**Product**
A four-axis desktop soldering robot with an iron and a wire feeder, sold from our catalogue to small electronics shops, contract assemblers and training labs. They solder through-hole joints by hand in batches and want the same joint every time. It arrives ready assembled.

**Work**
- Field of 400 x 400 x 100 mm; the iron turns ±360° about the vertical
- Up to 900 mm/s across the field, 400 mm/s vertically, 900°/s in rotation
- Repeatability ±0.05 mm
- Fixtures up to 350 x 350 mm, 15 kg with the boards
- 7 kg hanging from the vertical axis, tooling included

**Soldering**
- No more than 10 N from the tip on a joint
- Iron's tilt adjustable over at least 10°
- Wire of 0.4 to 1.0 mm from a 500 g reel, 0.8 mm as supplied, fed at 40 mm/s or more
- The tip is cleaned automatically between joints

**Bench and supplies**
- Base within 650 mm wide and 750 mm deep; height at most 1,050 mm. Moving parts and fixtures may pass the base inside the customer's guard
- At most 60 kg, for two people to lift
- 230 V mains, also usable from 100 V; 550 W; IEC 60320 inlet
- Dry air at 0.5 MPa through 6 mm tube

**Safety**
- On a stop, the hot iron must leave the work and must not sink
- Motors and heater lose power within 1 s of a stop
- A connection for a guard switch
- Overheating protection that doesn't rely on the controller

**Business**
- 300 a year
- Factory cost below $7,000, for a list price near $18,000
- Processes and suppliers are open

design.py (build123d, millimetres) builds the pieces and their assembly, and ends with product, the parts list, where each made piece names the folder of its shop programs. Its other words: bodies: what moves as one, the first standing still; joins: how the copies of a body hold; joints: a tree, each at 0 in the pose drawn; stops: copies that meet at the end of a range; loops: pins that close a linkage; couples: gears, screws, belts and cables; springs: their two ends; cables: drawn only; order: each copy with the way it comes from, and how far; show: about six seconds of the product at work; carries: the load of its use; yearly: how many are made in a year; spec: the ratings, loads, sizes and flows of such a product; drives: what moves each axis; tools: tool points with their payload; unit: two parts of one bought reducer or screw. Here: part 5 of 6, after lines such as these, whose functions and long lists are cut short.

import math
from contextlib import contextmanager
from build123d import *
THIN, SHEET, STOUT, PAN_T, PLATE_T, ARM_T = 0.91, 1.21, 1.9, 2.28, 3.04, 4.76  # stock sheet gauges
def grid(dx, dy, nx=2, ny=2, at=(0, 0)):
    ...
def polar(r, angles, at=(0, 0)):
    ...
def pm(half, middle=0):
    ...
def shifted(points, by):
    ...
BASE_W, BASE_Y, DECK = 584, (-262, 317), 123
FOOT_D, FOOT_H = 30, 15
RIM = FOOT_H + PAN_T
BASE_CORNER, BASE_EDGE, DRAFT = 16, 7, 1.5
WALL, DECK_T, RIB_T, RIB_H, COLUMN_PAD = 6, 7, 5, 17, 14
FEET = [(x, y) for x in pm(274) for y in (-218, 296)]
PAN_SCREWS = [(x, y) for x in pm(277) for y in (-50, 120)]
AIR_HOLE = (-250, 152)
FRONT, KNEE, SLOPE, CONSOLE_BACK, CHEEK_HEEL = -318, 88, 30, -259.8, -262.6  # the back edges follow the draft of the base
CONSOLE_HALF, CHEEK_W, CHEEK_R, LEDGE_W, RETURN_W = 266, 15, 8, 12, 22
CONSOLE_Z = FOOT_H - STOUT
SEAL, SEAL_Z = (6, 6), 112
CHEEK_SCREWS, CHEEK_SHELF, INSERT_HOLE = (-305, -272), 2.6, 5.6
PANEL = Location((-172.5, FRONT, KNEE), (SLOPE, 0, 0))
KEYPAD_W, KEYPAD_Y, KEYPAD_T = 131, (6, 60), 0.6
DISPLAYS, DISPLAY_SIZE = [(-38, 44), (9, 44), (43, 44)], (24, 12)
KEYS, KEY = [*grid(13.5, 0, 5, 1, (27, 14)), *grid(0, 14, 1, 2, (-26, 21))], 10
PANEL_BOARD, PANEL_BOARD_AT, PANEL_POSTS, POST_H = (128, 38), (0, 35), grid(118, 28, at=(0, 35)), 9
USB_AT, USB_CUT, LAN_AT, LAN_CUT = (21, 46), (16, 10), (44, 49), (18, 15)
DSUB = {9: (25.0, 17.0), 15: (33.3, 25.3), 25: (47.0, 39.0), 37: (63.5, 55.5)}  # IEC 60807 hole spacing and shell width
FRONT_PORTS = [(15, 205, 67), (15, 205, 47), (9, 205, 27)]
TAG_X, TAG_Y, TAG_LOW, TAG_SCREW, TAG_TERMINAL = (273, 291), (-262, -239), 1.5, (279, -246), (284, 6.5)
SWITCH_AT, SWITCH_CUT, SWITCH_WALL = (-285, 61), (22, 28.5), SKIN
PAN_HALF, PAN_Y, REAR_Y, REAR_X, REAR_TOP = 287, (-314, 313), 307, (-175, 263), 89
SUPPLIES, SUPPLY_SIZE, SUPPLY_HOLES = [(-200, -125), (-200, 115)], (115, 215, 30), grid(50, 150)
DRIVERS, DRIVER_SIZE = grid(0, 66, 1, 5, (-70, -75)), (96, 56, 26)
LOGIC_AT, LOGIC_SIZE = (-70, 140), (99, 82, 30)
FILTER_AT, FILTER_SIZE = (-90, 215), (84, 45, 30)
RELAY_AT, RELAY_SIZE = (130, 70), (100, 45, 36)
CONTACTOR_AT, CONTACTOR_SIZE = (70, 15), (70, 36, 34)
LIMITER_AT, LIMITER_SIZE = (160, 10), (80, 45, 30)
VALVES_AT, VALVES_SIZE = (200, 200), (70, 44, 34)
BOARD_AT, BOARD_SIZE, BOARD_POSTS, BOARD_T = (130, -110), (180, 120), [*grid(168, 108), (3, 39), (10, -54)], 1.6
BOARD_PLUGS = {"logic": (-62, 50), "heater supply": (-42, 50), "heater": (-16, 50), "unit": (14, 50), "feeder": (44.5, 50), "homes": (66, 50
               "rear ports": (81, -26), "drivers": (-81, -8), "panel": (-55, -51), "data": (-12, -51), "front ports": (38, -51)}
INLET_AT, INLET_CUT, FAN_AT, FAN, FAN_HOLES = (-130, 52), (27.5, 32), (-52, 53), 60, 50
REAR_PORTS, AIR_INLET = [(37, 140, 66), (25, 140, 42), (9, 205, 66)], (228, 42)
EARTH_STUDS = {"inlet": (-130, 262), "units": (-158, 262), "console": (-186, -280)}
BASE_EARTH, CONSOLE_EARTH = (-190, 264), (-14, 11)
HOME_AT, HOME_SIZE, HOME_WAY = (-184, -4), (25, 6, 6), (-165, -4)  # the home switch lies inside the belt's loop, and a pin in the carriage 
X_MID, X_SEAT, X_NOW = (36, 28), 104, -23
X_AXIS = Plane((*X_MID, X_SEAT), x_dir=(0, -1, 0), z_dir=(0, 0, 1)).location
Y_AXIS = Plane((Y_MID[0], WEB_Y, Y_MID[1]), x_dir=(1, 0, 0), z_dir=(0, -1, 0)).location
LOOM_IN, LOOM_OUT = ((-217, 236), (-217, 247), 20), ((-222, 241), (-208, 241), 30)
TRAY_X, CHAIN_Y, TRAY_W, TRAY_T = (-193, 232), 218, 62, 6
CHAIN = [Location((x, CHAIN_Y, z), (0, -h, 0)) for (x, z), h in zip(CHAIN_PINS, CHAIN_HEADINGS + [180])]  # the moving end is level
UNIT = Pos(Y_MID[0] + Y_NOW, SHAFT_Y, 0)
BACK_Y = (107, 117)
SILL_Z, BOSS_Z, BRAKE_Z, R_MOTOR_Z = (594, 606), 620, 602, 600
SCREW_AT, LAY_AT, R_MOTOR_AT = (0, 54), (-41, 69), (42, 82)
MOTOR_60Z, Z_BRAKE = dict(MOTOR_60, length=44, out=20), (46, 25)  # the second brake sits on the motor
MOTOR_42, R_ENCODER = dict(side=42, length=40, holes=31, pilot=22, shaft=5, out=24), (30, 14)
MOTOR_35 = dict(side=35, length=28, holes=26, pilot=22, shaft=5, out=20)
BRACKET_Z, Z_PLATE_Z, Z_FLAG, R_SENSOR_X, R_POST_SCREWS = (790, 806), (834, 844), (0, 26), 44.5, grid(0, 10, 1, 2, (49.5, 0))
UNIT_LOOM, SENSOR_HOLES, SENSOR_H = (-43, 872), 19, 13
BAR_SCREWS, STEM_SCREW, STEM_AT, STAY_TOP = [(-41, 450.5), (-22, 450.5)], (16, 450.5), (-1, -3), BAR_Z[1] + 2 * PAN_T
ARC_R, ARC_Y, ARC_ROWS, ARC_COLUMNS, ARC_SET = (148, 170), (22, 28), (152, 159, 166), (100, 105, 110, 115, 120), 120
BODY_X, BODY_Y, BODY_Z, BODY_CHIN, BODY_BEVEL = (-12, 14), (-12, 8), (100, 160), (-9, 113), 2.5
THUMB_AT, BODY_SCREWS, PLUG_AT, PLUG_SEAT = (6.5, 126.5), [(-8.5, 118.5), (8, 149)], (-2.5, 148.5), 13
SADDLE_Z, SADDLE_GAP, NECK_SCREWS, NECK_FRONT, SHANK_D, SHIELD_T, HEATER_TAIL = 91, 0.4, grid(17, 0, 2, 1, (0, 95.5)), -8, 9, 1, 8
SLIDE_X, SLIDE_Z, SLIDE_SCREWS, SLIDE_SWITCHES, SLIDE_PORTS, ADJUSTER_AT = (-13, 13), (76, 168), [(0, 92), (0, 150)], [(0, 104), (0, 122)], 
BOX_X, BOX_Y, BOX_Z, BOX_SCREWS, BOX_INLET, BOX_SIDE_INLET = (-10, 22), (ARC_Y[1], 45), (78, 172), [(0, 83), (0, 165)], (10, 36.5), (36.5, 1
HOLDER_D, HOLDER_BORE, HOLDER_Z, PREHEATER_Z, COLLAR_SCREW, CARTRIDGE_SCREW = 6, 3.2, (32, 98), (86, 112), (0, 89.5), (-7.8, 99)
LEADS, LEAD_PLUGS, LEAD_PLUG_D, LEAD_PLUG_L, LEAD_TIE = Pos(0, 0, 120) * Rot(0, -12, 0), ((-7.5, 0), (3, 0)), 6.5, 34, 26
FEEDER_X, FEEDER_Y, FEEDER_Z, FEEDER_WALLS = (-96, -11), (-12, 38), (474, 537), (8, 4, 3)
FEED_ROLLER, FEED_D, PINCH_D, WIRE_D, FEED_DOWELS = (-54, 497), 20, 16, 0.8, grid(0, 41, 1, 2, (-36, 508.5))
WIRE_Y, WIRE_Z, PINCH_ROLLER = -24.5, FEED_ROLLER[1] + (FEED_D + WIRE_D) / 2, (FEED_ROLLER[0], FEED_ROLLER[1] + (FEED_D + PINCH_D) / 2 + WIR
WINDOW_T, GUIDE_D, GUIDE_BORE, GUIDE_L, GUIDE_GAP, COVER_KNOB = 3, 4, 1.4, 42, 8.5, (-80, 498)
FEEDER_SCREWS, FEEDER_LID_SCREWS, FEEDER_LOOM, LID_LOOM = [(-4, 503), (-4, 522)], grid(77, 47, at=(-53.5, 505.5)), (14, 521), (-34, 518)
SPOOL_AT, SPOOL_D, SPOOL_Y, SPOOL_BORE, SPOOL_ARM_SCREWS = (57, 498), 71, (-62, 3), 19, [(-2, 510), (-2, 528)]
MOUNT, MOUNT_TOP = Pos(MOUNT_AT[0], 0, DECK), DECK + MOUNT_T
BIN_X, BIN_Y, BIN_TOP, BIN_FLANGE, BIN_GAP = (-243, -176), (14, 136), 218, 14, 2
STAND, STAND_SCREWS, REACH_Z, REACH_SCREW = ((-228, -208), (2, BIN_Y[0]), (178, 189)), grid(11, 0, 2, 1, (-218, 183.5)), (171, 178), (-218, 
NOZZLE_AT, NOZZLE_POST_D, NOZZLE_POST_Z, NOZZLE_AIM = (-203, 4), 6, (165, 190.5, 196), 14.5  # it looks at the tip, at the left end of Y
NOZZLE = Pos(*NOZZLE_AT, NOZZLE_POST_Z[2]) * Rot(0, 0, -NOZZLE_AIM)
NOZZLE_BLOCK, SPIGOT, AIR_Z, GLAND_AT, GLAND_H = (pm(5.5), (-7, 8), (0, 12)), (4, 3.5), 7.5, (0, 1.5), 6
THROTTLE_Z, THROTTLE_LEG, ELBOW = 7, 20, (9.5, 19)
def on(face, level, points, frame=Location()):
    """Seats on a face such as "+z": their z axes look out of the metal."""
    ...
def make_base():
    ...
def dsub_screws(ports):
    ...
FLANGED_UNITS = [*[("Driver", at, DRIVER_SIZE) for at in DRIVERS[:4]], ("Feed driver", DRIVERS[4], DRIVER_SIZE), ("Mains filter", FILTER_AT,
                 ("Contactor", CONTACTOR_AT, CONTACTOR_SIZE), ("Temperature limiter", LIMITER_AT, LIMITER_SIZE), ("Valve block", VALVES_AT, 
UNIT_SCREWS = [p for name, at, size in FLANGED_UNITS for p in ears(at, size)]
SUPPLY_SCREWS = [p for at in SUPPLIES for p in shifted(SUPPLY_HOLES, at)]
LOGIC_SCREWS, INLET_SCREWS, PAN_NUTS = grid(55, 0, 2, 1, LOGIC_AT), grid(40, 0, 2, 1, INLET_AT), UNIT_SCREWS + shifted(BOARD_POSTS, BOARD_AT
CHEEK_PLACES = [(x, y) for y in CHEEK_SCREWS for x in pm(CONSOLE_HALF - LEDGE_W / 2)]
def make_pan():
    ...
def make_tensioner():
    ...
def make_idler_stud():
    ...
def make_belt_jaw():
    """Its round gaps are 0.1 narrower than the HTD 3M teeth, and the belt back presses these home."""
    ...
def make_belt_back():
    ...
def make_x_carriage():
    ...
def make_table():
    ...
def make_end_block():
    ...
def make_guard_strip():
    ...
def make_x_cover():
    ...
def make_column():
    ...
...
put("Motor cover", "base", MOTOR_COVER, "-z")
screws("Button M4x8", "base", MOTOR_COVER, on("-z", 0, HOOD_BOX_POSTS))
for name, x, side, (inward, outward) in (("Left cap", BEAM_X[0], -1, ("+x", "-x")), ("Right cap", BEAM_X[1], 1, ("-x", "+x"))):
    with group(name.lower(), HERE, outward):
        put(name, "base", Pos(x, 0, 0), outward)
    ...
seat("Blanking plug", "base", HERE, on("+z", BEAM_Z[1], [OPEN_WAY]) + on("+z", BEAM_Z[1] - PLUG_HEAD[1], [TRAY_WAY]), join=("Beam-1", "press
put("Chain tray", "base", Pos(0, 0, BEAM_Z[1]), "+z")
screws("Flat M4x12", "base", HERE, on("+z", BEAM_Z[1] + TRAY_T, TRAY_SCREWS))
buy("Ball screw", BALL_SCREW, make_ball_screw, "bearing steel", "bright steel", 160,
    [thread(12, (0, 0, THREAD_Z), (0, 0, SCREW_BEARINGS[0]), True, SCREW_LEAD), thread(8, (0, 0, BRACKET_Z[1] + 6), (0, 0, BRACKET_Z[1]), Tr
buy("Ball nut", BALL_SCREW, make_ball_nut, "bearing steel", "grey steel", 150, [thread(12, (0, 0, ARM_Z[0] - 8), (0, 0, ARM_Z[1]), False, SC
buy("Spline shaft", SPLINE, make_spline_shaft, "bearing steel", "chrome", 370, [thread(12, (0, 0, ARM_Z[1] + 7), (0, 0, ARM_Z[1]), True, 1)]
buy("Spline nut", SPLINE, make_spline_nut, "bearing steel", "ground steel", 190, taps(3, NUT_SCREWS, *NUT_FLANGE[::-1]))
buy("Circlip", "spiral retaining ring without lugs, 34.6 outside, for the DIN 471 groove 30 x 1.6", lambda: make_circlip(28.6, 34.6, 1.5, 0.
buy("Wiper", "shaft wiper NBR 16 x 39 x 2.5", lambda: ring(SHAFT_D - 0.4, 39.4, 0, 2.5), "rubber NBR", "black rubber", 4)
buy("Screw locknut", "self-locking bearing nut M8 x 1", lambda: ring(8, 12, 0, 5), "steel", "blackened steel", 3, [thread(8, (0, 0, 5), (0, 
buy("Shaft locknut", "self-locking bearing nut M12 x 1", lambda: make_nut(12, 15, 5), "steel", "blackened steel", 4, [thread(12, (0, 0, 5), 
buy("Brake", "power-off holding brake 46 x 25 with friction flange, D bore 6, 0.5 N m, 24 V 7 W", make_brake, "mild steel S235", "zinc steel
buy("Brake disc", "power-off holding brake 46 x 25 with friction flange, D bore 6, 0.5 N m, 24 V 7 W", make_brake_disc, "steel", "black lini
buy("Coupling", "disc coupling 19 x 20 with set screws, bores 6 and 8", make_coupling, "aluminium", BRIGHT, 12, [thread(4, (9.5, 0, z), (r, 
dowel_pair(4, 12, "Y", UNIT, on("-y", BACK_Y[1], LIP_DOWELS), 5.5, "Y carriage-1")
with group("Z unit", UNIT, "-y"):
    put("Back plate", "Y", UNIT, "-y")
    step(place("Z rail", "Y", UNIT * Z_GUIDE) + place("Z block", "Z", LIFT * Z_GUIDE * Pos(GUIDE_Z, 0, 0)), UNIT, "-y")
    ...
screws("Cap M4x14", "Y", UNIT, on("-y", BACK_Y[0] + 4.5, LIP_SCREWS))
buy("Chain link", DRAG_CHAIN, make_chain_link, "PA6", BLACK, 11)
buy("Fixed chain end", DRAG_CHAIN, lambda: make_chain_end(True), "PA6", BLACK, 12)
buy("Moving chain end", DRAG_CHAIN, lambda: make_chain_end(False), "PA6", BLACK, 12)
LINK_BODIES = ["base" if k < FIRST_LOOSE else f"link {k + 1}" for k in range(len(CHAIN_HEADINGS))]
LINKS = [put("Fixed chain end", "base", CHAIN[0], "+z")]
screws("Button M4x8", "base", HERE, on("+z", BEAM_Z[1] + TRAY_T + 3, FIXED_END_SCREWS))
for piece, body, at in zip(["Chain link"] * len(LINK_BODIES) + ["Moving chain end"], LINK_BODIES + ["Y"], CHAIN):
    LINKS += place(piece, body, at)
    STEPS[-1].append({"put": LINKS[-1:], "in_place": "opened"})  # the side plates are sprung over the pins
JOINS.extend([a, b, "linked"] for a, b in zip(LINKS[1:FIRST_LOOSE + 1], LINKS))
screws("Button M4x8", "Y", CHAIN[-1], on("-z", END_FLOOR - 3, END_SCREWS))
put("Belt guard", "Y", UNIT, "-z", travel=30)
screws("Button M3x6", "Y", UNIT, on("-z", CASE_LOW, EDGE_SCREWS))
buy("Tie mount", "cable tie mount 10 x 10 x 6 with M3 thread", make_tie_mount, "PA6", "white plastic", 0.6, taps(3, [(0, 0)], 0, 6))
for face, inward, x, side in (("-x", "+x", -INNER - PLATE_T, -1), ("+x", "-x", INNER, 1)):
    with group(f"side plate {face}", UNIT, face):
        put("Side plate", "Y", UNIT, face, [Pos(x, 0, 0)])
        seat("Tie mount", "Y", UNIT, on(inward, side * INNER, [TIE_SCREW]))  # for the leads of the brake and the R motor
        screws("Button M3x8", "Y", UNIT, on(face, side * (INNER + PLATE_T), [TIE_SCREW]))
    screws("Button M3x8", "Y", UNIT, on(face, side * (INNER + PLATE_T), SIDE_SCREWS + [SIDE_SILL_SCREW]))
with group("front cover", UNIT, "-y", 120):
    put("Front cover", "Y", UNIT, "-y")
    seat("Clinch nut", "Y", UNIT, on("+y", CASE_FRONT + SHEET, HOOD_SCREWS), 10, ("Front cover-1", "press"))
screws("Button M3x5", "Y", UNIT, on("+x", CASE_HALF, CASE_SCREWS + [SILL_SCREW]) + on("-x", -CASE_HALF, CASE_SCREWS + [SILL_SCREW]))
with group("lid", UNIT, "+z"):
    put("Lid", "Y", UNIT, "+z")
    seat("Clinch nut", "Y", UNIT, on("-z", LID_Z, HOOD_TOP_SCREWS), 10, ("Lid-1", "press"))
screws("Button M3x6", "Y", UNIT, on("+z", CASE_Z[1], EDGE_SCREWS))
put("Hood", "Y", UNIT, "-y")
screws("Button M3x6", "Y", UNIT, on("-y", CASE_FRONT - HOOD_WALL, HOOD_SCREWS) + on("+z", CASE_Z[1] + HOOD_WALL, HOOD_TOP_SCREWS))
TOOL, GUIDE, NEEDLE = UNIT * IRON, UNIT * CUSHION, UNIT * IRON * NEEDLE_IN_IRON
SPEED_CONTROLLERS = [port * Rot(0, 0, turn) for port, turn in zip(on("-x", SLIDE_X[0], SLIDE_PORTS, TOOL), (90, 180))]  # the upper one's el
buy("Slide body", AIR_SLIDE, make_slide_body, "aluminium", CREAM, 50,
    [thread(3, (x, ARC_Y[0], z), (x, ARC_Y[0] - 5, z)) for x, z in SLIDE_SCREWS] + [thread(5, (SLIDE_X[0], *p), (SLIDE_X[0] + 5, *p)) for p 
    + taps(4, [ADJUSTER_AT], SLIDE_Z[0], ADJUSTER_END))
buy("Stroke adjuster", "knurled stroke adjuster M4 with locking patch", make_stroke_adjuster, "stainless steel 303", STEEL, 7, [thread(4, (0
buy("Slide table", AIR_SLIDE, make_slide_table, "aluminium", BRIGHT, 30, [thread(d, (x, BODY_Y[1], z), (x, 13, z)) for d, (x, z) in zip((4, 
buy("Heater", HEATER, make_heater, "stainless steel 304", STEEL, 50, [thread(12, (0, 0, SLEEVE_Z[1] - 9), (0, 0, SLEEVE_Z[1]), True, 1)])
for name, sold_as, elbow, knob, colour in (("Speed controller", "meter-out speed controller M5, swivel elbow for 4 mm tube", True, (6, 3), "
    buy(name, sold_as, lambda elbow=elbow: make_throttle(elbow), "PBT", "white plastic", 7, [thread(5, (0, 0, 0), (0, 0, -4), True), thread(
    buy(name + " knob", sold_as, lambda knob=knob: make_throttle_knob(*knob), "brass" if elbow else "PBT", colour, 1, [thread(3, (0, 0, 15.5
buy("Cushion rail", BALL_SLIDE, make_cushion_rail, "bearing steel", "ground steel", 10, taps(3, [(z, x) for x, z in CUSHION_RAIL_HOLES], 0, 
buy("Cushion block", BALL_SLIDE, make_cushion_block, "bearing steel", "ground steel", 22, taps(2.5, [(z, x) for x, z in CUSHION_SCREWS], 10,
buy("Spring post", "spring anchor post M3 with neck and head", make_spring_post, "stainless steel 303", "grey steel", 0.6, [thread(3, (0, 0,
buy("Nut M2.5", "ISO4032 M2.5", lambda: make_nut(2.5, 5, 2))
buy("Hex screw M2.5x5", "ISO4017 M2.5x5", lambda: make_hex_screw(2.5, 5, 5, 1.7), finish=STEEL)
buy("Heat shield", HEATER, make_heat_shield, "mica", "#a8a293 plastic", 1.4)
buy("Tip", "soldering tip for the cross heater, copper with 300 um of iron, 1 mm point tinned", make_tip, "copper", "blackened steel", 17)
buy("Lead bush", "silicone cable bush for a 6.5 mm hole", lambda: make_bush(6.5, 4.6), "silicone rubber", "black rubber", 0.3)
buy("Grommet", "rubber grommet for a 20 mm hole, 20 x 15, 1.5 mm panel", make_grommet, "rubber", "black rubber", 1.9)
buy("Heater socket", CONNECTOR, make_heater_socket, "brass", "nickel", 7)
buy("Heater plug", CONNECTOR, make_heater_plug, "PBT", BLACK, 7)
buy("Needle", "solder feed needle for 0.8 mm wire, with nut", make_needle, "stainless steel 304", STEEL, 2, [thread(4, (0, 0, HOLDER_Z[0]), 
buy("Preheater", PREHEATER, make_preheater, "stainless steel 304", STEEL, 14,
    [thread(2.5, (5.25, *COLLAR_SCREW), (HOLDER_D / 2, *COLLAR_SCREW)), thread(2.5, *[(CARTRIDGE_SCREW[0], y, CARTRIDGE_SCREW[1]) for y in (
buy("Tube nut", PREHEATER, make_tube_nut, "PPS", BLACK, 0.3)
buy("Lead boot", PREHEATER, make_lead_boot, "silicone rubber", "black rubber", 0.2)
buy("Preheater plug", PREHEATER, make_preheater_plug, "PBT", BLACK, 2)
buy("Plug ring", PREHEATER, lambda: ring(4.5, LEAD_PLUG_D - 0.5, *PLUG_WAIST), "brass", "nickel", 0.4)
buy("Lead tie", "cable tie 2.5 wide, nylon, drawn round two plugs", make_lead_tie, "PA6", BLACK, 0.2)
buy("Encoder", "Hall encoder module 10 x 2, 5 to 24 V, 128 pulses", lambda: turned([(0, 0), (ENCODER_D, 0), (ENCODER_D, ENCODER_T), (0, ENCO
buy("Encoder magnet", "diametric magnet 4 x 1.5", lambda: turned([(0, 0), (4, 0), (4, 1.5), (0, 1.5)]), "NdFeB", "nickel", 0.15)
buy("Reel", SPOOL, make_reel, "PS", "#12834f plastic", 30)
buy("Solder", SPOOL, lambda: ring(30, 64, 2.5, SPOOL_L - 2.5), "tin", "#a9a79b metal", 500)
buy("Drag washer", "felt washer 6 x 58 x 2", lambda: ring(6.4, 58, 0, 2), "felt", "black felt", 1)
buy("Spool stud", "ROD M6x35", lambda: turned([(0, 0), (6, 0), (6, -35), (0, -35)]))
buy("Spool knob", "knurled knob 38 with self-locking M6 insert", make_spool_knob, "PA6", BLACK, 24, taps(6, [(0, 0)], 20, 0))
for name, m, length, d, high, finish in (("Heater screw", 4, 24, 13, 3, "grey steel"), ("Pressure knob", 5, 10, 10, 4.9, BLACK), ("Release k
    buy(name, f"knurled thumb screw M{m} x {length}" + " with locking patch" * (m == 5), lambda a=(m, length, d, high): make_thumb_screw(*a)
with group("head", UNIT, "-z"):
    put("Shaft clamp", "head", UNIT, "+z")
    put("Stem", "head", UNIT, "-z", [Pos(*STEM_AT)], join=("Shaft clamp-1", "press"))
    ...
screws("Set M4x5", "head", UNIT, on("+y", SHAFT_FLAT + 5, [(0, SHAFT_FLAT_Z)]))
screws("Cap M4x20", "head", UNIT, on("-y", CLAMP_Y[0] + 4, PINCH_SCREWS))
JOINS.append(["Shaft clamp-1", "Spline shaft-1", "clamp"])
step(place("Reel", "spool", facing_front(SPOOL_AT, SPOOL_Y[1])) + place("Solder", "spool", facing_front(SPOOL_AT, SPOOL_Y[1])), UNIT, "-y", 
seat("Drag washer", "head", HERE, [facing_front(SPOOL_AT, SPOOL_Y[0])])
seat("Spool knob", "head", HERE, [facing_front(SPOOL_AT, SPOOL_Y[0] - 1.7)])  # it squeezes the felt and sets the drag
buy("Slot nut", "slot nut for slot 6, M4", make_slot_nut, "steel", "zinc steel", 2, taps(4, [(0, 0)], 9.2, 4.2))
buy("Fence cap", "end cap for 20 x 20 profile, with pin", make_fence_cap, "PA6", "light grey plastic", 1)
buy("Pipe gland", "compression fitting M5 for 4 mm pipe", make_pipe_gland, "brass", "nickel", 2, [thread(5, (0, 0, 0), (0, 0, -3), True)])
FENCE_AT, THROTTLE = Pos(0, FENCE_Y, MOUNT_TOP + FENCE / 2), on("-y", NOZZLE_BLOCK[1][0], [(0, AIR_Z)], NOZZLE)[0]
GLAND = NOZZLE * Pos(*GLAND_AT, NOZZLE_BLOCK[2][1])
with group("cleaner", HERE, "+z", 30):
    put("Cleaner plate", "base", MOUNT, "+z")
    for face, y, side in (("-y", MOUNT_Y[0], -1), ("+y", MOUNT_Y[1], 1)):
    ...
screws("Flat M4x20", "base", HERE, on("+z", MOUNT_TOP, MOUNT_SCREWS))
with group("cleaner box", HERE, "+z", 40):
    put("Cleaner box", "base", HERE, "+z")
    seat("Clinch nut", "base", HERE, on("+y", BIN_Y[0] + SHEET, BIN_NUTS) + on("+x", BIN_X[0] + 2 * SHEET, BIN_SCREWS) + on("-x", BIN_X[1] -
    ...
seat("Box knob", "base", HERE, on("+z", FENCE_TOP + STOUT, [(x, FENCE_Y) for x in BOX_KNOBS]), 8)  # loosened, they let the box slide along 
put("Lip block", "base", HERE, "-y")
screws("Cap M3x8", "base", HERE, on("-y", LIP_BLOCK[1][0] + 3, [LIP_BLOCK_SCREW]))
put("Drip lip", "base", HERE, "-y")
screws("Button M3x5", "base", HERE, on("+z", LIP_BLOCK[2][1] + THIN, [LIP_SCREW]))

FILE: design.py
with group("nozzle", HERE, "-y"):
    put("Nozzle stand", "base", HERE, "-y")
    put("Nozzle arm", "base", HERE, "-z")
    screws("Cap M3x10", "base", HERE, on("-z", REACH_Z[0] + 3, [REACH_SCREW]))
    with group("nozzle head", HERE, "+z", 30):
        put("Nozzle block", "base", NOZZLE, "+z")
        put("Nozzle post", "base", Pos(*NOZZLE_AT), "-z", join=("Nozzle block-1", "press"))
        seat("Jet pipe", "base", NOZZLE, on("+y", 0, [(0, AIR_Z)]), 10, ("Nozzle block-1", "glue"))  # retaining compound
        put("Pipe gland", "base", GLAND, "+z")
        put("Air nozzle", "base", GLAND * Pos(0, 0, 1), "+z", join=("Pipe gland-1", "crimp"))
    screws("Set M3x5", "base", HERE, on("-y", NOZZLE_AT[1] - NOZZLE_POST_D / 2 - 5, [(NOZZLE_AT[0], sum(REACH_Z) / 2)]))
    screws("Cap M3x6", "base", HERE, on("+x", NOZZLE_AT[0] + NOZZLE_POST_D / 2 + 6, [(NOZZLE_AT[1], sum(REACH_Z) / 2)]))
screws("Cap M3x12", "base", HERE, on("-y", STAND[1][0] + 3, STAND_SCREWS))
step(place("Throttle", "base", THROTTLE) + place("Throttle knob", "base", THROTTLE), THROTTLE, "+z")
put("Waste tray", "base", Pos(0, 0, MOUNT_TOP + SHEET), "+z", travel=100, join=("Cleaner box-1", "rests"))
put("Cleaner lid", "base", Pos(0, 0, BIN_TOP + THIN) * FLIP, "-z", travel=30, join=("Cleaner box-1", "rests"))

# Electronics and console
KEYPAD = "membrane keypad 131 x 54, seven keys, three windows"
buy("Motor supply", "switching supply in a case, 100 to 240 V in, 24 V 14.6 A out, 350 W", lambda: make_supply(SUPPLY_SIZE, SUPPLY_HOLES, 4, "y"), "aluminium", BRIGHT, 760, taps(4, SUPPLY_HOLES, 0, 5))
buy("Heater supply", "switching supply in a case, 100 to 240 V in, 48 V 7.3 A out, 350 W", lambda: make_supply(SUPPLY_SIZE, SUPPLY_HOLES, 4, "y"), "aluminium", BRIGHT, 760, taps(4, SUPPLY_HOLES, 0, 5))
buy("Logic supply", "switching supply in a case, 100 to 240 V in, 24 V 2.2 A out, 50 W", lambda: make_supply(LOGIC_SIZE, grid(55, 0, 2, 1), 3, "x"), "aluminium", BRIGHT, 230, taps(3, grid(55, 0, 2, 1), 0, 5))
buy("Driver", "five-phase microstep driver 24 V 2.8 A", lambda: make_flanged_unit(DRIVER_SIZE, 9), "aluminium", "black paint", 160)
buy("Feed driver", "two-phase microstep driver 24 V 1 A", lambda: make_flanged_unit(DRIVER_SIZE, 9), "aluminium", "black paint", 140)
buy("Mains filter", "mains filter 250 V 10 A", lambda: make_flanged_unit(FILTER_SIZE), "steel", "zinc steel", 170)
buy("Safety relay", "safety relay 24 V, two channels, manual reset, two contacts at once and two after 0.5 s, 6 A", lambda: make_flanged_unit(RELAY_SIZE), "PA6", "yellow plastic", 190)
buy("Contactor", "DC contactor, two poles of 25 A at 60 V, with mirror contact, coil 24 V 3 W", lambda: make_flanged_unit(CONTACTOR_SIZE), "PA6", "light grey plastic", 160)
buy("Temperature limiter", "thermal cut-out for a type K thermocouple, 24 V, latches at 500 C or on a broken sensor", lambda: make_flanged_unit(LIMITER_SIZE), "PA6", "dark grey plastic", 90)
buy("Valve block", "manifold of a 5/2 and a 2/2 solenoid valve with spring return, 24 V 2 W each, 0.7 MPa", lambda: make_flanged_unit(VALVES_SIZE), "aluminium", "light grey plastic", 150)
buy("Fan", "axial fan 60 x 60 x 15, 24 V 2 W, 28 m3/h", make_fan, "PBT", BLACK, 45, taps(4, grid(FAN_HOLES, FAN_HOLES), 0, -15))
buy("Mains inlet", "fused mains inlet IEC 60320 C14, 250 V, fuse T 6.3 A, flange with plain holes", make_inlet, "PA6", BLACK, 18)
buy("Power switch", "two-pole mains rocker switch 250 V 16 A, snap-in for 2.5 mm panel", make_power_switch, "PA6", BLACK, 12)
buy("USB socket", "snap-in USB type A panel socket", make_usb_socket, "PA6", "dark grey plastic", 5)
buy("LAN socket", "snap-in RJ45 panel socket with 1:1 transformers, centre taps led out, 1500 V", make_lan_socket, "PA6", "dark grey plastic", 8)
buy("Air inlet", "bulkhead push-in fitting for 6 mm tube, M14 x 1", make_air_inlet, "brass", "nickel", 20, [thread(14, (0, 0, 0), (0, 0, -18), True, 1)])
buy("Air inlet nut", "panel nut M14 x 1", lambda: make_nut(14, 17, 4), "brass", "nickel", 4, [thread(14, (0, 0, 4), (0, 0, 0), False, 1)])
buy("Jack screw", "D-sub jack screw M3", lambda: make_standoff(3, 4.8, 5, 6), "brass", "blackened steel", 1, [thread(3, (0, 0, 0), (0, 0, -6), True)])
buy("Board post", "hexagon standoff M3 x 10, male and female", lambda: make_standoff(3, 5.5, 10, 4), "brass", "nickel", 2, [thread(3, (0, 0, 0), (0, 0, -4), True), *taps(3, [(0, 0)], 10, 2)])
buy("Panel post", "STANDOFF M3x10", lambda: ring(3, 4.2, 0, POST_H + 1))
buy("Keypad", KEYPAD, make_keypad, "PET", "#22384c plastic", 6)

buy("Key", KEYPAD, lambda: make_flat((KEY, KEY), 0.5, 1.5), "PET", "#8fa0ad plastic", 0.1)
buy("Display window", KEYPAD, lambda: make_flat(DISPLAY_SIZE, KEYPAD_T, 1), "PET", "#1a1014 plastic", 0.2)
for pins in DSUB:
    buy(f"Socket D{pins}", f"D-sub panel socket, {pins} poles", lambda pins=pins: make_dsub(pins), "steel", "dark grey plastic", 5 + pins / 3, taps(3, grid(DSUB[pins][0], 0, 2, 1), 0, -3))


def ports(listed, face, inner, outer):
    for pins, x, z in listed:
        seat(f"Socket D{pins}", "base", HERE, [on(face, inner, [(x, z)])[0] * Rot(0, 0, 180 * (face == "+y"))], face="-z")
    seat("Jack screw", "base", HERE, on(face, outer, dsub_screws(listed)))


PANEL_BOARD_FRAME = PANEL * Pos(0, 0, -POST_H - 1 - BOARD_T)
with group("pan", HERE, "-z", 130):
    put("Pan", "base", HERE, "-z")
    seat("Clinch nut", "base", HERE, on("-z", FOOT_H, PAN_NUTS) + on("-y", REAR_Y - PAN_T, INLET_SCREWS), 10, ("Pan-1", "press"))
    seat("Clinch nut M4", "base", HERE, on("+z", RIM, [TAG_SCREW]), 10, ("Pan-1", "press"))
    earth_stud(HERE, on("+z", FOOT_H, EARTH_STUDS.values()), PAN_T, "Pan-1")
    for name, at in zip(("Motor supply", "Heater supply", "Logic supply"), (*SUPPLIES, LOGIC_AT)):
        put(name, "base", Pos(*at, RIM), "+z")
    screws("Button M4x6", "base", HERE, on("-z", FOOT_H, SUPPLY_SCREWS))
    screws("Button M3x6", "base", HERE, on("-z", FOOT_H, LOGIC_SCREWS))
    for name, at, size in FLANGED_UNITS:
        put(name, "base", Pos(*at, RIM), "+z")
    screws("Button M3x6", "base", HERE, on("+z", RIM + 2, UNIT_SCREWS))
    seat("Board post", "base", HERE, on("+z", RIM, shifted(BOARD_POSTS, BOARD_AT)))
    put("Control board", "base", Pos(*BOARD_AT, RIM + 10), "+z")
    screws("Button M3x6", "base", HERE, on("+z", RIM + 10 + BOARD_T, shifted(BOARD_POSTS, BOARD_AT)))
    seat("Mains inlet", "base", HERE, [on("+y", REAR_Y, [INLET_AT])[0] * Rot(0, 0, 180)])
    screws("Button M3x8", "base", HERE, on("+y", REAR_Y + 3, INLET_SCREWS))
    seat("Fan", "base", HERE, on("+y", REAR_Y - PAN_T, [FAN_AT]), face="-z")
    screws("Button M4x10", "base", HERE, on("+y", REAR_Y, grid(FAN_HOLES, FAN_HOLES, at=FAN_AT)))
    ports(REAR_PORTS, "+y", REAR_Y - PAN_T, REAR_Y)
    seat("Air inlet", "base", HERE, on("+y", REAR_Y, [AIR_INLET]))
    seat("Air inlet nut", "base", HERE, on("-y", REAR_Y - PAN_T, [AIR_INLET]))
    put("Earth bracket", "base", HERE, "-z")
    screws("Button M4x8", "base", HERE, on("-z", FOOT_H - PAN_T, [TAG_SCREW]))
    screws("Button M4x6", "base", HERE, on("-y", TAG_Y[0], [TAG_TERMINAL]))
    seat("Nut M4", "base", HERE, on("+y", TAG_Y[0] + PAN_T, [TAG_TERMINAL]), 4)
screws("Button M4x10", "base", HERE, on("-z", FOOT_H, PAN_SCREWS))
put("Foot", "base", HERE, "-z", [Pos(*p, FOOT_H) for p in FEET])
screws("Cap M5x20", "base", HERE, on("-z", FOOT_H - 6, FEET))
buy("Cheek insert", "flanged press-in insert M4 for plastics, 5.6 hole, 3.7 long", make_cheek_insert, "brass", "brass", 0.5, taps(4, [(0, 0)], 1.5, -2.2))
for name, side, face in (("Left cheek", -1, "-x"), ("Right cheek", 1, "+x")):
    with group(name.lower(), HERE, face):
        put(name, "base", HERE, face)
        seat("Cheek insert", "base", HERE, on("+z", RIM + CHEEK_SHELF - 0.03, [p for p in CHEEK_PLACES if p[0] * side > 0]), 6, (f"{name}-1", "press"))
screws("Button M4x10", "base", HERE, on("-z", FOOT_H, CHEEK_PLACES[2:]))
seat("Power switch", "base", HERE, on("+x", CONSOLE_HALF + CHEEK_W, [SWITCH_AT]), join=("Right cheek-1", "snap"))
buy("Console seal", "self-adhesive EPDM foam strip 6 x 6, 508 long", make_console_seal, "foam", "black rubber", 3)  # it shuts the seam against solder and clipped leads
put("Console seal", "base", Pos(0, BASE_Y[0] + (SEAL_Z - RIM) * math.tan(math.radians(DRAFT)), SEAL_Z) * Rot(-DRAFT, 0, 0), "-y", join=("Base-1", "glue"))
with group("console", HERE, "-y"):
    put("Console", "base", HERE, "-y")
    seat("Panel post", "base", PANEL, on("-z", 0, PANEL_POSTS), 15, ("Console-1", "press"), "-z")
    earth_stud(PANEL, on("-z", 0, [CONSOLE_EARTH]), STOUT, "Console-1")
    put("Panel board", "base", PANEL_BOARD_FRAME, "-z", travel=15)
    screws("Button M3x6", "base", PANEL_BOARD_FRAME, on("-z", 0, PANEL_POSTS))
    step(place("Keypad", "base", PANEL) + place("Key", "base", *[PANEL * Pos(*p, KEYPAD_T) for p in KEYS]) + place("Display window", "base", *[PANEL * Pos(*p) for p in DISPLAYS]), PANEL, "+z")
    JOINS.append(["Keypad-1", "Console-1", "glue"])
    for name, at in (("USB socket", USB_AT), ("LAN socket", LAN_AT)):
        seat(name, "base", HERE, on("-y", FRONT, [at]), join=("Console-1", "snap"))
    ports(FRONT_PORTS, "-y", FRONT + STOUT, FRONT)
screws("Button M4x12", "base", HERE, on("-z", CONSOLE_Z, CHEEK_PLACES[:2]))


def copies(name, shape=None):
    shape = shape or SHAPES[name]()
    return [at * shape for at in PLACES[name]]


# Cables and tubes

def via(body, frame, *points):
    return [(body, (frame * Pos(*p)).position) for p in points]


def inside(*points):
    return via("base", HERE, *points)


def headings(route):
    runs = [(b[1] - a[1]).normalized() for a, b in zip(route, route[1:])]
    return [(a + b).normalized() for a, b in zip(runs[:1] + runs, runs + runs[-1:])]


def strand(route, across, a, b):
    """One cable of a loom: it keeps its place (a, b) in the loom's section all along the route."""
    across, out = Vector(across), []
    for (body, p), t in zip(route, headings(route)):
        across = (across - t * across.dot(t)).normalized()
        out.append((body, p + across * a + t.cross(across) * b))
    return out


def taut(route):
    """Long runs on one body lie straight between their bends."""
    out = route[:1]
    for (body, a), (other, b) in zip(route, route[1:]):
        if body == other and (b - a).length > 110:
            out += [(body, a + (b - a).normalized() * s) for s in (30, (b - a).length - 30)]
        out.append((other, b))
    return out


def cable(d, route, finish="black rubber"):
    route = taut(route)
    CABLES.append({"d": d, "finish": finish, "through": [[body, [round(v, 1) for v in p], [round(v, 3) for v in t]] for (body, p), t in zip(route, headings(route))]})


def pair(colours, across, apart, *points, d=2.5):
    for colour, a in zip(colours, pm(apart / 2)):
        cable(d, strand(inside(*points), across, a, 0), colour + " plastic")


def plug(name, dx=0, dy=0):
    """Up from a plug on the control board."""
    x, y = BOARD_AT[0] + BOARD_PLUGS[name][0] + dx, BOARD_AT[1] + BOARD_PLUGS[name][1] + dy
    return [(x, y, RIM + 10 + BOARD_T + z) for z in (1, 14)]


def driver(k, dx):
    """Up from a plug on a driver's step."""
    x, y = DRIVERS[k][0] + dx, DRIVERS[k][1] + DRIVER_SIZE[1] / 2 - 4.5
    return [(x, y, RIM + DRIVER_SIZE[2] + z) for z in (-10, 4)]


def socket(name, x):
    """Up from a plug on the step of a flanged unit."""
    y, z = PLUG_STEPS[name]
    return [(x, y, z), (x, y, z + 16)]


def terminal(at, number):
    """Up from a screw of a large supply; 0 to 2 are live, neutral and earth, 3 to 5 minus, 6 to 8 plus."""
    x, y = at[0] + 9.5 * (number - 4), at[1] + SUPPLY_SIZE[1] / 2 - 8
    return [(x, y, RIM + z) for z in (17, 34)]

# Rails, all:
#   100 to 240 V, 550 W: fused inlet > two-pole switch > filter > three supplies. The inlet's earth has a stud of its own on the pan;
#     other studs earth the filter, the supplies, the base with all that is bolted to it, the tip, the console and the switch's cheek.
#   24 V 14.6 A, motor supply > first pole of the contactor (25 A) > five drivers: X and Y 2.8 A, Z 2.4 A, R 1.4 A, feeder 0.75 A.
#   48 V 7.3 A, heater supply > second pole of the contactor > heater, 5.2 A > transistor on the control board. The tip's earth and two
#     thermocouples run in the same cable: one to the control board, one to the temperature limiter. It also carries the preheater's two
#     cores and its thermocouple, which come from the feeder's plug.
#   24 V 2.2 A, logic supply > control board > step and direction to the drivers, two home switches, two home sensors, the encoders of R
#     and of the wire, the slide's switches, fan, panel board, ports and safety relay.
#   The stop button's two contacts come in at the switch box port and drop the safety relay. At once it cuts SAFE, the logic 24 V of the
#     two brakes (0.6 A), the preheater (0.4 A) and both air valves: Z holds, the jet stops and the iron lifts. The controller brakes X and Y,
#     and 0.5 s later the relay drops the contactor. The interlock port's two channels and the limiter's contact lie in series with the
#     button, so that each stop sets the brakes before the motors lose power; the relay's second instant contact tells the controller.
#   Air 0.5 MPa: inlet > valve block > the iron's slide (two tubes, a speed controller on each port) and the tip cleaner (one).
CABLES = []
MAINS, DC, EARTH, GREY, AIR = ("brown", "blue"), ("red", "black"), "green plastic", "grey plastic", "black plastic"
PLUG_STEPS = {name: (at[1] + size[1] / 2 - 4.5, RIM + size[2] - 10) for name, at, size in FLANGED_UNITS}
(FILTER_STEP, FILTER_Z), (RELAY_STEP, RELAY_Z), (VALVE_STEP, VALVE_Z) = (PLUG_STEPS[name] for name in ("Mains filter", "Safety relay", "Valve block"))
INLET_BACK, SWITCH_BACK, LOGIC_X = REAR_Y - 24, CONSOLE_HALF + CHEEK_W - 20, LOGIC_AT[0] + LOGIC_SIZE[0] / 2 - 8
MAINS_RUN = [(-5, 215, 70), (20, 150, 68), (225, 130, 68), (248, 60, 60), (246, -220, 50), (238, -265, 50)]
pair(MAINS, (1, 0, 0), 6, (INLET_AT[0], INLET_BACK, 55), (INLET_AT[0], 268, 57), (-100, 252, 68), (-30, 240, 70), *MAINS_RUN, (246, -280, 66), (SWITCH_BACK, -280, 66))
pair(MAINS, (0, 1, 0), 6, (SWITCH_BACK, -291, 56), (243, -291, 54), *[(x - 8, y, z - 8) for x, y, z in MAINS_RUN[::-1]], (-50, FILTER_STEP, 60), (-70, FILTER_STEP, 52), (-70, FILTER_STEP, FILTER_Z))
for colour, k in zip(MAINS, (0, 1)):
    heater, motors = terminal(SUPPLIES[1], k), terminal(SUPPLIES[0], k)
    cable(2.5, inside((-114 + 6 * k, FILTER_STEP, FILTER_Z), (-114 + 6 * k, FILTER_STEP, 54), (-135, 238 - 4 * k, 64), (-215, 238 - 4 * k, 62), *heater[::-1]), colour + " plastic")
    cable(2.5, inside(*heater, (heater[0][0], 195, 60), (motors[0][0], -5, 60), *motors[::-1]), colour + " plastic")
    cable(2.5, inside((-102 + 6 * k, FILTER_STEP, FILTER_Z), (-102 + 6 * k, FILTER_STEP, 52), (-90 + 6 * k, 205, 58), (-45, 172 - 9.5 * k, 56), (LOGIC_X, 154 - 9.5 * k, 48), (LOGIC_X, 154 - 9.5 * k, RIM + 17)), colour + " plastic")


def stud(name, angle):
    """Up from the ring terminal on a stud of the pan."""
    return [(*polar(r, [angle], EARTH_STUDS[name])[0], RIM + z) for r, z in ((3.9, WASHER_T), (8, 4), (13, 14))]


for route in ([(INLET_AT[0], INLET_BACK, 45), (INLET_AT[0] + 4, 275, 44), (INLET_AT[0] + 13, 266, 40), *stud("inlet", 0)[::-1]],
              [*stud("units", 210), (-182, 246, 52), (-210, 228, 56), *terminal(SUPPLIES[1], 2)[::-1]],
              [*terminal(SUPPLIES[1], 2), (-219, 195, 60), (-219, -5, 60), *terminal(SUPPLIES[0], 2)[::-1]],
              [*stud("units", 330), (-125, 246, 48), (-100, 242, 54), (-86, FILTER_STEP, 50), (-86, FILTER_STEP, FILTER_Z)],
              [(-82, FILTER_STEP, FILTER_Z), (-82, FILTER_STEP, 52), (-74, 208, 58), (-40, 180, 56), (LOGIC_X, 163.5, 48), (LOGIC_X, 163.5, RIM + 17)],
              [*stud("units", 150), (-180, 272, 80), (BASE_EARTH[0] + 6, BASE_EARTH[1] + 2, 100), (BASE_EARTH[0] + 3.9, BASE_EARTH[1], DECK - COLUMN_PAD + 1 - WASHER_T)],
              [*stud("units", 270), (-150, 236, 56), (-110, 170, 66), (80, -22, 60), *plug("heater", 0, 3)[::-1]]):
    cable(2.5, inside(*route), EARTH)
cable(2.5, inside(*stud("console", 180), (-198, -290, 60)) + via("base", PANEL, (CONSOLE_EARTH[0] - 9, CONSOLE_EARTH[1], -10), (CONSOLE_EARTH[0] - 3.9, CONSOLE_EARTH[1], -STOUT - WASHER_T)), EARTH)
POLES = [socket("Contactor", CONTACTOR_AT[0] + x) for x in (-18, -12, -4, 2)]
for colour, route in (("red", [*terminal(SUPPLIES[0], 6), (-165, -10, 62), (25, 24, 66), *POLES[0][::-1]]), ("red", [*POLES[1], (35, 55, 66), (-25, 82, 58), *driver(4, 28)[::-1]]),
                      ("black", [*terminal(SUPPLIES[0], 5), (-165, -5, 62), (-66, 68, 62), *driver(4, 23)[::-1]]),
                      ("red", [*terminal(SUPPLIES[1], 6), (-160, 195, 60), (-120, 105, 74), (40, 42, 72), *POLES[2][::-1]]), ("red", [*POLES[3], (75, 8, 64), (82, -38, 58), *plug("heater supply", 2.5)[::-1]]),
                      ("black", [*terminal(SUPPLIES[1], 5), (-160, 191, 60), (-120, 101, 74), (60, -29, 66), *plug("heater supply", -2.5)[::-1]])):
    cable(2.5, inside(*route), colour + " plastic")
for colour, k in zip(DC, (0, 1)):
    finish = colour + " plastic"
    for n in range(4):
        (x, y, z), high = driver(n, 28 - 5 * k)[1], RIM + DRIVER_SIZE[2] + 12
        cable(2.5, inside(*driver(n + 1, 28 - 5 * k), (x, y + 54, high), (x, y + 12, high), *driver(n, 28 - 5 * k)[::-1]), finish)
    cable(2.5, inside((LOGIC_X, 126 + 9.5 * k, RIM + 17), (LOGIC_X, 126 + 9.5 * k, 48), (-15 + 4 * k, 105, 54), (52 + 4 * k, -35, 54), *plug("logic", 5 * k - 2.5)[::-1]), finish)
for k in range(5):
    x, y, z = driver(k, 10)[1]
    cable(3, inside(*plug("drivers", 0, 8 * (k - 2)), (30, -118 + 14 * (k - 2), 60), (-40, y, 64), *driver(k, 10)[::-1]), GREY)
cable(3, inside(*plug("relay"), (222, -80, 56), (200, 70, 60), (160, RELAY_STEP, 58), (160, RELAY_STEP, RELAY_Z)), GREY)
cable(3, inside(*socket("Safety relay", RELAY_AT[0] + 6), (142, 60, 66), *socket("Temperature limiter", LIMITER_AT[0] - 6)[::-1]), GREY)
cable(3, inside(*socket("Safety relay", RELAY_AT[0] - 18), (100, 58, 66), *socket("Contactor", CONTACTOR_AT[0] + 16)[::-1]), GREY)
cable(2.5, inside(*plug("heater", 0, -3), (130, -24, 62), (168, 14, 62), *socket("Temperature limiter", LIMITER_AT[0] + 16)[::-1]), GREY)  # the second thermocouple, out of the heater cable's plug
cable(4, inside(*plug("valves", 0, -3), (226, -60, 52), (228, 170, 52), (216, VALVE_STEP, 58), (216, VALVE_STEP, VALVE_Z)), GREY)
pair(DC, (1, 0, 0), 3, *plug("valves", 0, 3), (214, -50, 56), (150, 170, 56), (90, 296, 28), (0, 297, 26), (FAN_AT[0] + FAN / 2, 297, 30), d=1.5)
REAR_LEADS = [[(170 - 8 * k, 150, 78), (x, 262, z + 4), (x, 280, z), (x, REAR_Y - PAN_T - 12, z)] for k, (pins, x, z) in enumerate(REAR_PORTS)]
for k, lead in enumerate(REAR_LEADS[:2]):
    cable(6, inside(*plug("rear ports", 0, 10 * k - 10), (206 - 8 * k, -100, 76), *lead), GREY)
cable(4, inside(*socket("Safety relay", RELAY_AT[0] + 13), (146, 110, 76), *REAR_LEADS[2]), GREY)  # the interlock port, for a guard's switch or an area sensor
for k, (pins, x, z) in enumerate(FRONT_PORTS):
    cable(5, inside(*plug("front ports", 12 * k - 12), (165 + 12 * k, -190, 52), (190 + 10 * k, -255, 46), (x, -288, z), (x, FRONT + STOUT + 12, z)), GREY)
cable(3, inside((FRONT_PORTS[1][1] + 8, FRONT + STOUT + 12, FRONT_PORTS[1][2]), (214, -285, 46), (226, -240, 40), (232, -20, 40), (195, 95, 56), (150, RELAY_STEP, 60), (150, RELAY_STEP, RELAY_Z)), GREY)
for dx, (x, z), deep in ((-5, USB_AT, 22), (5, LAN_AT, 26)):
    cable(4, inside(*plug("data", dx), (110 + dx, -185, 52), (x + 10, -245, z), (x, -275, z), (x, FRONT + deep, z)), GREY)
cable(4, inside(*plug("panel"), (55, -190, 56), (-20, -243, 54), (-135, -246, 50), (-165, -266, 52)) + via("base", PANEL, (0, 35, -34), (0, 35, -POST_H - 1 - BOARD_T)), GREY)
cable(5, inside(*driver(0, -24), (-100, -160, 64), (-40, 60, 82), (-22, 200, 80), (-12, 250, 50), (X_MID[0] - 29.5, 258, 45)))
HOME_LEAD = [(HOME_WAY[0] + x, HOME_WAY[1], z) for x, z in ((1, -20), (1, -6), (-1.5, 1), (HOME_AT[0] + HOME_SIZE[0] / 2 - HOME_WAY[0], 2))]
cable(3, inside(*plug("homes", -4), (185, -35, 60), (90, 176, 72), (46, 191, 74)) + via("base", X_AXIS, *HOME_LEAD), GREY)
cable(6, inside((AIR_INLET[0], REAR_Y - 18, AIR_INLET[1]), (AIR_INLET[0], 265, AIR_INLET[1] - 4), (AIR_INLET[0] - 6, 240, 32), (AIR_INLET[0] - 6, VALVES_AT[1] + VALVES_SIZE[1] / 2, 30)), "blue plastic")
cable(4, inside((184, VALVE_STEP, VALVE_Z), (184, VALVE_STEP, 58), (150, 195, 80), (-200, 168, 80), (-246, 154, 84), (*AIR_HOLE, 98), (*AIR_HOLE, DECK + 4), (-251, 135, 150), (-251, 40, 163), (-249, 4, 164), (-232, -12, 164))
      + via("base", THROTTLE, (-4, -34, THROTTLE_Z + 1), (0, -THROTTLE_LEG - 3, THROTTLE_Z), (0, -ELBOW[0], THROTTLE_Z)), "clear")

# The loom rises in the column, passes the Y motor and runs through the drag chain; the ties at both end brackets are left off
LOOM_Y = sum(p[1] for p in LOOM_IN[:2]) / 2
RISER = inside((-165, 223, 74), (-200, 223, 80), (-217, 223, 104), (-217, 223, 150), (-218, LOOM_Y, 480), (-220, LOOM_Y, 554), (-209, LOOM_Y, 573), (-192, LOOM_Y, 579), (-180, LOOM_Y, 601), (-180, LOOM_Y, 625),
               (-192, LOOM_Y, 647), (-207, LOOM_Y, 653), (-219, LOOM_Y - 1, 672), (-210, 228, 687), (-190, CHAIN_Y, 688))
LOOM = RISER + [p for body, at in zip(LINK_BODIES, CHAIN) for p in via(body, at, (8, 0, 0))] + via("Y", CHAIN[-1], (12, 0, 0), (40, 0, 2))
OVER_LID = via("Y", UNIT, (-52, 148, 921), (-50, 108, 930), (-16, 62, 931), (0, 12, 934), (0, -24, 935), (0, -45, 923), (0, -48.5, 895), (0, -49, 780), (0, -51, 721), (-3, -62, 696))
# The free loop is 570 long and stands out to the front
HEAD_LOOP = via("Y", UNIT, (-4, -120, 660), (-14, -198, 612)) + via("head", UNIT, (-50, -226, 574), (-96, -180, 548), (-142, -84, 531), (-152, -4, 521), (-124, *FEEDER_LOOM), (FEEDER_X[0] + 4, *FEEDER_LOOM))
INTO_UNIT = via("Y", UNIT, (-46, 158, 878), (-50, 138, 873), (UNIT_LOOM[0], BACK_Y[1] + 4, UNIT_LOOM[1]), (UNIT_LOOM[0], BACK_Y[0] - 4, UNIT_LOOM[1]))


def loom(a, b, count=None):
    return strand(LOOM, (0, 1, 0), a, b)[:count]


def to_head(a, b, count=None):
    return strand(LOOM + OVER_LID + HEAD_LOOP, (0, 1, 0), a, b)[:count]


def in_unit(dx, dz):
    return [(body, p + Vector(dx, 0, dz)) for body, p in INTO_UNIT]


cable(4, inside(*driver(1, -24), (-112, -100, 66), (-128, 180, 72)) + loom(-7.2, -2.4, 8) + inside((-183, 250, 600), (-190.5, 256, 613)))
cable(3, inside(*plug("homes", 4), (170, -30, 72), (-100, 200, 84)) + loom(-11.2, -2.4, 8) + inside((-168, 244, 594)) + via("base", Y_AXIS, *HOME_LEAD), GREY)
cable(5, inside(*driver(2, -24), (-106, -35, 72), (-122, 175, 78)) + loom(-9.8, 3) + in_unit(-3, 2) + via("Y", UNIT, (-46, 80, 874), (-42, 60, 874), (-29.5, 54, 872)))
cable(5, inside(*driver(3, -24), (-100, 30, 66), (-118, 190, 66)) + loom(9.8, 3) + in_unit(3, 2) + via("Y", UNIT, (-34, 94, 862), (-10, 94, 854), (42, 94, 850), (54, 92, 800), (56, 96, 680), (R_MOTOR_AT[0] + 14, R_MOTOR_AT[1] + 14, R_MOTOR_Z + MOTOR_42["length"])))
FORK = (-48, 70, 845)
cable(4, inside(*plug("unit"), (130, -30, 76), (-100, 192, 76)) + loom(7.2, -2.4) + in_unit(0, -4) + via("Y", UNIT, (-46, 86, 858), FORK), GREY)
cable(2, via("Y", UNIT, FORK, (-46, 45, 832), (-28, 26, 830), (-12.5, Z_FLAG[1], Z_PLATE_Z[0] - 1.5)), GREY)
cable(2.5, via("Y", UNIT, FORK, (-42, 90, 850), (-10, 100, 850), (36, 100, 849), (44, 94, 800), (*R_MOTOR_AT, 690), (*R_MOTOR_AT, R_MOTOR_Z + MOTOR_42["length"] + R_ENCODER[1])), GREY)
cable(2, via("Y", UNIT, FORK, (-54, 50, 815), (-57, 46, 680), (-57, 45, 632), (-46, 45, 616), (-21, 45, 615)), GREY)
cable(2, via("Y", UNIT, FORK, (-54, 60, 868), (-50, 54, 892), (-36, 54, 900), (-Z_BRAKE[0] / 2, 54, 900)), GREY)  # the brake on Z's motor
cable(2, via("Y", UNIT, FORK, (-48, 20, 835), (-10, -24, 830), (46, -18, 800), (50, -8, 680), (43, 0, 655), (43, 0, R_SENSOR_Z + 12.5)), GREY)
LID_WAY = via("head", UNIT, (-62, 20, 524), (-42, 24, 521), *[(LID_LOOM[0], FEEDER_Y[1] + y, LID_LOOM[1]) for y in (-4, 5)])
FEEDER_FORK = (-66, 8, 523)
cable(7, inside(*driver(4, -24), (-104, 100, 62), (-130, 200, 62)) + to_head(3.6, 3) + via("head", UNIT, FEEDER_FORK, (-54, 8, FEED_ROLLER[1] + MOTOR_35["side"] / 2)))
cable(3, inside(*plug("feeder", -6), (160, -30, 84), (-95, 205, 70)) + to_head(0, 7.2) + via("head", UNIT, (-70, 4, 526), (-56, 0, 521), (PINCH_ROLLER[0], FEEDER_Y[0] + FEEDER_WALLS[1], PINCH_ROLLER[1] + 3)))
SLEEVE_AT = STAY_TOP + 4.7
HEATER_FORK = (100, -30, 72)  # here the heater's cable parts for its two plugs
cable(6, inside(*plug("heater"), (110, -44, 65), HEATER_FORK))
cable(3, inside(*plug("feeder", 8), (168, -50, 62), (116, -42, 64), HEATER_FORK))  # the preheater's cartridge and its thermocouple
cable(7, inside(HEATER_FORK, (-105, 185, 68)) + to_head(-3.6, 3) + strand(LID_WAY, (0, 0, 1), 3.5, 0) + via("head", UNIT, (-30, 56, 506), (-36, 46, 478), (-50, 20, SLEEVE_AT - 1), (-60, 4, SLEEVE_AT)))
cable(9, via("head", UNIT, (-74, 0, SLEEVE_AT), (-14, 0, SLEEVE_AT)))  # the heater cable's connector, tied to the stay
cable(4.5, via("head", UNIT, (-30, 4, SLEEVE_AT), (-12, 14, 463), (13, 16, 453), (46, 10, 441)) + via("iron", UNIT, (78, -10, 428), (98, -40, 414), (90, -62, 402), (61, -68, 406)) + via("iron", TOOL, (PLUG_AT[0] + 3, -61, PLUG_AT[1]), (PLUG_AT[0], -50, PLUG_AT[1])))
IN_BODY = via("iron", TOOL, (PLUG_AT[0], -5, PLUG_AT[1]), (-1.5, -1.5, PLUG_AT[1] - 2), (0, 0, PLUG_AT[1] - 9), (0, 0, BODY_Z[0] + HEATER_TAIL))
cable(1.5, IN_BODY, "green glass fibre")  # the tip's earth
for d, at in zip((1.5, 1, 1) * 2, polar(1.7, range(0, 360, 60))):  # two heater cores and two thermocouples
    cable(d, strand(IN_BODY, toward(TOOL, "+x"), *at), "white glass fibre")
LEAD_FORK = (-1, 3, LEAD_PLUG_L + 14)
cable(4, via("head", UNIT, (-42, 4, SLEEVE_AT), (-56, 14, 456), (-97, 10, 447), (-123, 5, 429)) + via("iron", UNIT, (-130, 3, 404)) + via("iron", NEEDLE * LEADS, LEAD_FORK))
for x, y in LEAD_PLUGS:  # the preheater's cartridge and its thermocouple
    cable(3, via("iron", NEEDLE * LEADS, LEAD_FORK, (x, y, LEAD_PLUG_L + 3), (x, y, LEAD_PLUG_L)))
for colour, dy in zip(("white", "green"), pm(0.8)):
    cable(1.5, via("iron", NEEDLE * LEADS, *[(LEAD_PLUGS[1][0], dy, z) for z in (0, -2)]) + via("iron", NEEDLE, (4.5, dy, PREHEATER_Z[1])), colour + " plastic")
cable(4, inside(*plug("feeder"), (168, -30, 78), (-90, 210, 78)) + to_head(0, -5.8, -2) + via("head", UNIT, (-122, 24, 526), (-91, 30, 541), (-62, 34, 543), (-24, 36, 542), (11, 42, 537), (34, 46, 520), (46, 42, 470))
      + via("cushion", TOOL, (*BOX_INLET, BOX_Z[1] + 10), (*BOX_INLET, BOX_Z[1] - 12), (*BOX_INLET, 132), (4, 34, 123), (0, ARC_Y[0], SLIDE_SWITCHES[1][1])))
SPARE = [(x, BOX_SIDE_INLET[0] + y, BOX_SIDE_INLET[1] + z) for x, y, z in ((13, 0, 1), (24, 0, 1), (33, 0, 6), (44, 0, 6), (42, 1, -3), (32, 1, -4), (24, 1, -1), (13, 1, -2))]
cable(1, via("cushion", TOOL, (2.5, ARC_Y[0], SLIDE_SWITCHES[1][1] + 1), (6, 33, 125), (12.5, 35, 134), *SPARE, (12.5, 38, 130), (4, 34, 107), (0, ARC_Y[0], SLIDE_SWITCHES[0][1])), "light grey plastic")  # the lower switch's lead, with its spare length
for k, bow in enumerate((((4, 48, 416), (-10, 40, 409)), ((-6, 46, 408), (-22, 34, 388), (-23, 24, 366)))):
    tail = via("head", UNIT, (26, 48 + 4 * k, 434)) + via("cushion", UNIT, *bow) + via("cushion", SPEED_CONTROLLERS[k], *[(0, -ELBOW[0], ELBOW[1] + z) for z in (3, -8)])
    cable(4, inside((194 + 8 * k, VALVE_STEP, VALVE_Z), (194 + 8 * k, VALVE_STEP, 62), (160, 205 + 5 * k, 86), (-90, 214 + 5 * k, 88)) + to_head(4.4 * k - 2.2, -2.4) + strand(LID_WAY, (0, 0, 1), -2.5, 4.4 * k - 2.2)
          + via("head", UNIT, (-18, 54 + 4 * k, 516), (18, 50 + 4 * k, 500), (40 - 5 * k, 49 + 4 * k, 462)) + tail, AIR)

# The solder wire runs from the reel through the feeder, the PTFE tube and the needle to the tip.
OUTLET_X = FEED_ROLLER[0] - GUIDE_GAP - GUIDE_L
TUBE = (via("head", UNIT, (OUTLET_X, WIRE_Y, WIRE_Z), (OUTLET_X - 11, WIRE_Y, WIRE_Z), (OUTLET_X - 16, WIRE_Y, WIRE_Z), (-140, -24, 498), (-158, -20, 474)) + via("iron", UNIT, (-163, -14, 440), (-150, -7, 410))
        + via("iron", NEEDLE * LEADS, *[(sum(x for x, y in LEAD_PLUGS) / 2, -1, z) for z in (LEAD_PLUG_L + 10, 14)]) + via("iron", NEEDLE, (0, 0, PREHEATER_Z[1] + 7), (0, 0, PREHEATER_Z[1]), (0, 0, HOLDER_Z[0] + 6)))
cable(3, TUBE, "white plastic")
cable(WIRE_D, via("head", UNIT, (SPOOL_AT[0] - 8, WIRE_Y, SPOOL_AT[1] + 31.3), (20, WIRE_Y, WIRE_Z + 9), (2, WIRE_Y, WIRE_Z + 0.5), (-3, WIRE_Y, WIRE_Z), (-8, WIRE_Y, WIRE_Z), (FEED_ROLLER[0], WIRE_Y, WIRE_Z)) + TUBE + via("iron", NEEDLE, (0, 0, 0)), "tin")


if __name__ == "__main__":
    assembly = Compound(children=[
        *copies("Base", make_base()),  # Base
        *copies("Guard strip", make_guard_strip()),  # Guard strip
        *copies("Tensioner", make_tensioner()),  # Tensioner
        *copies("Idler stud", make_idler_stud()),  # Idler stud
        *copies("Belt jaw", make_belt_jaw()),  # Belt jaw
        *copies("Belt back", make_belt_back()),  # Belt back
        *copies("X carriage", make_x_carriage()),  # X carriage
        *copies("End block", make_end_block()),  # End block
        *copies("X cover", make_x_cover()),  # X cover
        *copies("Table", make_table()),  # Table
        *copies("Column", make_column()),  # Column
        *copies("Beam", make_beam()),  # Beam
        *copies("Y carriage", make_y_carriage()),  # Y carriage
        *copies("Motor cover", make_motor_cover()),  # Motor cover
        *copies("Left cap", make_left_cap()),  # Left cap
        *copies("Strip", make_strip()),  # Strip
        *copies("Right cap", make_right_cap()),  # Right cap
        *copies("Chain tray", make_chain_tray()),  # Chain tray
        *copies("Back plate", make_back_plate()),  # Back plate
        *copies("Lifting block", make_lifting_block()),  # Lifting block
        *copies("Screw bracket", make_screw_bracket()),  # Screw bracket
        *copies("Motor shelf", make_motor_shelf()),  # Motor shelf
        *copies("Sill", make_sill()),  # Sill
        *copies("Bearing spacer", make_bearing_spacer()),  # Bearing spacer
        *copies("Inner spacer", make_inner_spacer()),  # Inner spacer
        *copies("Layshaft", make_layshaft()),  # Layshaft
        *copies("Home flag", make_home_flag()),  # Home flag
        *copies("Sensor post", make_sensor_post()),  # Sensor post
        *copies("Roller post", make_roller_post()),  # Roller post
        *copies("Chain bracket", make_chain_bracket()),  # Chain bracket
        *copies("Belt guard", make_belt_guard()),  # Belt guard
        *copies("Side plate", make_side_plate()),  # Side plate
        *copies("Front cover", make_front_cover()),  # Front cover
        *copies("Lid", make_lid()),  # Lid
        *copies("Hood", make_hood()),  # Hood
        *copies("Shaft clamp", make_shaft_clamp()),  # Shaft clamp
        *copies("Stem", make_stem()),  # Stem
        *copies("Feeder case", make_feeder_case()),  # Feeder case
        *copies("Feed roller", make_feed_roller()),  # Feed roller
        *copies("Feed block", make_feed_block()),  # Feed block
        *copies("Pinch arm", make_pinch_arm()),  # Pinch arm
        *copies("Pinch roller", make_pinch_roller()),  # Pinch roller
        *copies("Pinch spring", make_pinch_spring()),  # Pinch spring
        *copies("Wire guide", make_wire_guide()),  # Wire guide
        *copies("Outlet nozzle", make_outlet_nozzle()),  # Outlet nozzle
        *copies("Feed window", make_feed_window()),  # Feed window
        *copies("Feeder lid", make_feeder_lid()),  # Feeder lid
        *copies("Cushion bar", make_cushion_bar()),  # Cushion bar
        *copies("Head bracket", make_head_bracket()),  # Head bracket
        *copies("Cushion stop", make_cushion_stop()),  # Cushion stop
        *copies("Cable stay", make_cable_stay()),  # Cable stay
        *copies("Cushion spring", make_cushion_spring()),  # Cushion spring
        *copies("Angle plate", make_angle_plate()),  # Angle plate
        *copies("Slide cover", make_slide_cover()),  # Slide cover
        *copies("Cover hatch", make_cover_hatch()),  # Cover hatch
        *copies("Iron body", make_iron_body()),  # Iron body
        *copies("Heater clamp", make_heater_clamp()),  # Heater clamp
        *copies("Sleeve", make_sleeve()),  # Sleeve
        *copies("Needle arm", make_needle_arm()),  # Needle arm
        *copies("Needle shelf", make_needle_shelf()),  # Needle shelf
        *copies("Angle block", make_angle_block()),  # Angle block
        *copies("Needle cradle", make_needle_cradle()),  # Needle cradle
        *copies("Needle link", make_needle_link()),  # Needle link
        *copies("Needle clamp", make_needle_clamp()),  # Needle clamp
        *copies("Needle holder", make_needle_holder()),  # Needle holder
        *copies("Spool arm", make_spool_arm()),  # Spool arm
        *copies("Spindle", make_spindle()),  # Spindle
        *copies("Cleaner plate", make_cleaner_plate()),  # Cleaner plate
        *copies("End plate", make_end_plate()),  # End plate
        *copies("Fence", make_fence()),  # Fence
        *copies("Fence bracket", make_fence_bracket()),  # Fence bracket
        *copies("Cleaner box", make_cleaner_box()),  # Cleaner box
        *copies("Baffle", make_baffle()),  # Baffle
        *copies("Cleaner side", make_cleaner_side()),  # Cleaner side
        *copies("Cleaner foot", make_cleaner_foot()),  # Cleaner foot
        *copies("Lip block", make_lip_block()),  # Lip block
        *copies("Drip lip", make_drip_lip()),  # Drip lip
        *copies("Nozzle stand", make_nozzle_stand()),  # Nozzle stand
        *copies("Nozzle arm", make_nozzle_arm()),  # Nozzle arm
        *copies("Nozzle block", make_nozzle_block()),  # Nozzle block
        *copies("Nozzle post", make_nozzle_post()),  # Nozzle post
        *copies("Jet pipe", make_jet_pipe()),  # Jet pipe
        *copies("Air nozzle", make_air_nozzle()),  # Air nozzle
        *copies("Waste tray", make_waste_tray()),  # Waste tray

        *copies("Cleaner lid", make_cleaner_lid()),  # Cleaner lid
        *copies("Pan", make_pan()),  # Pan
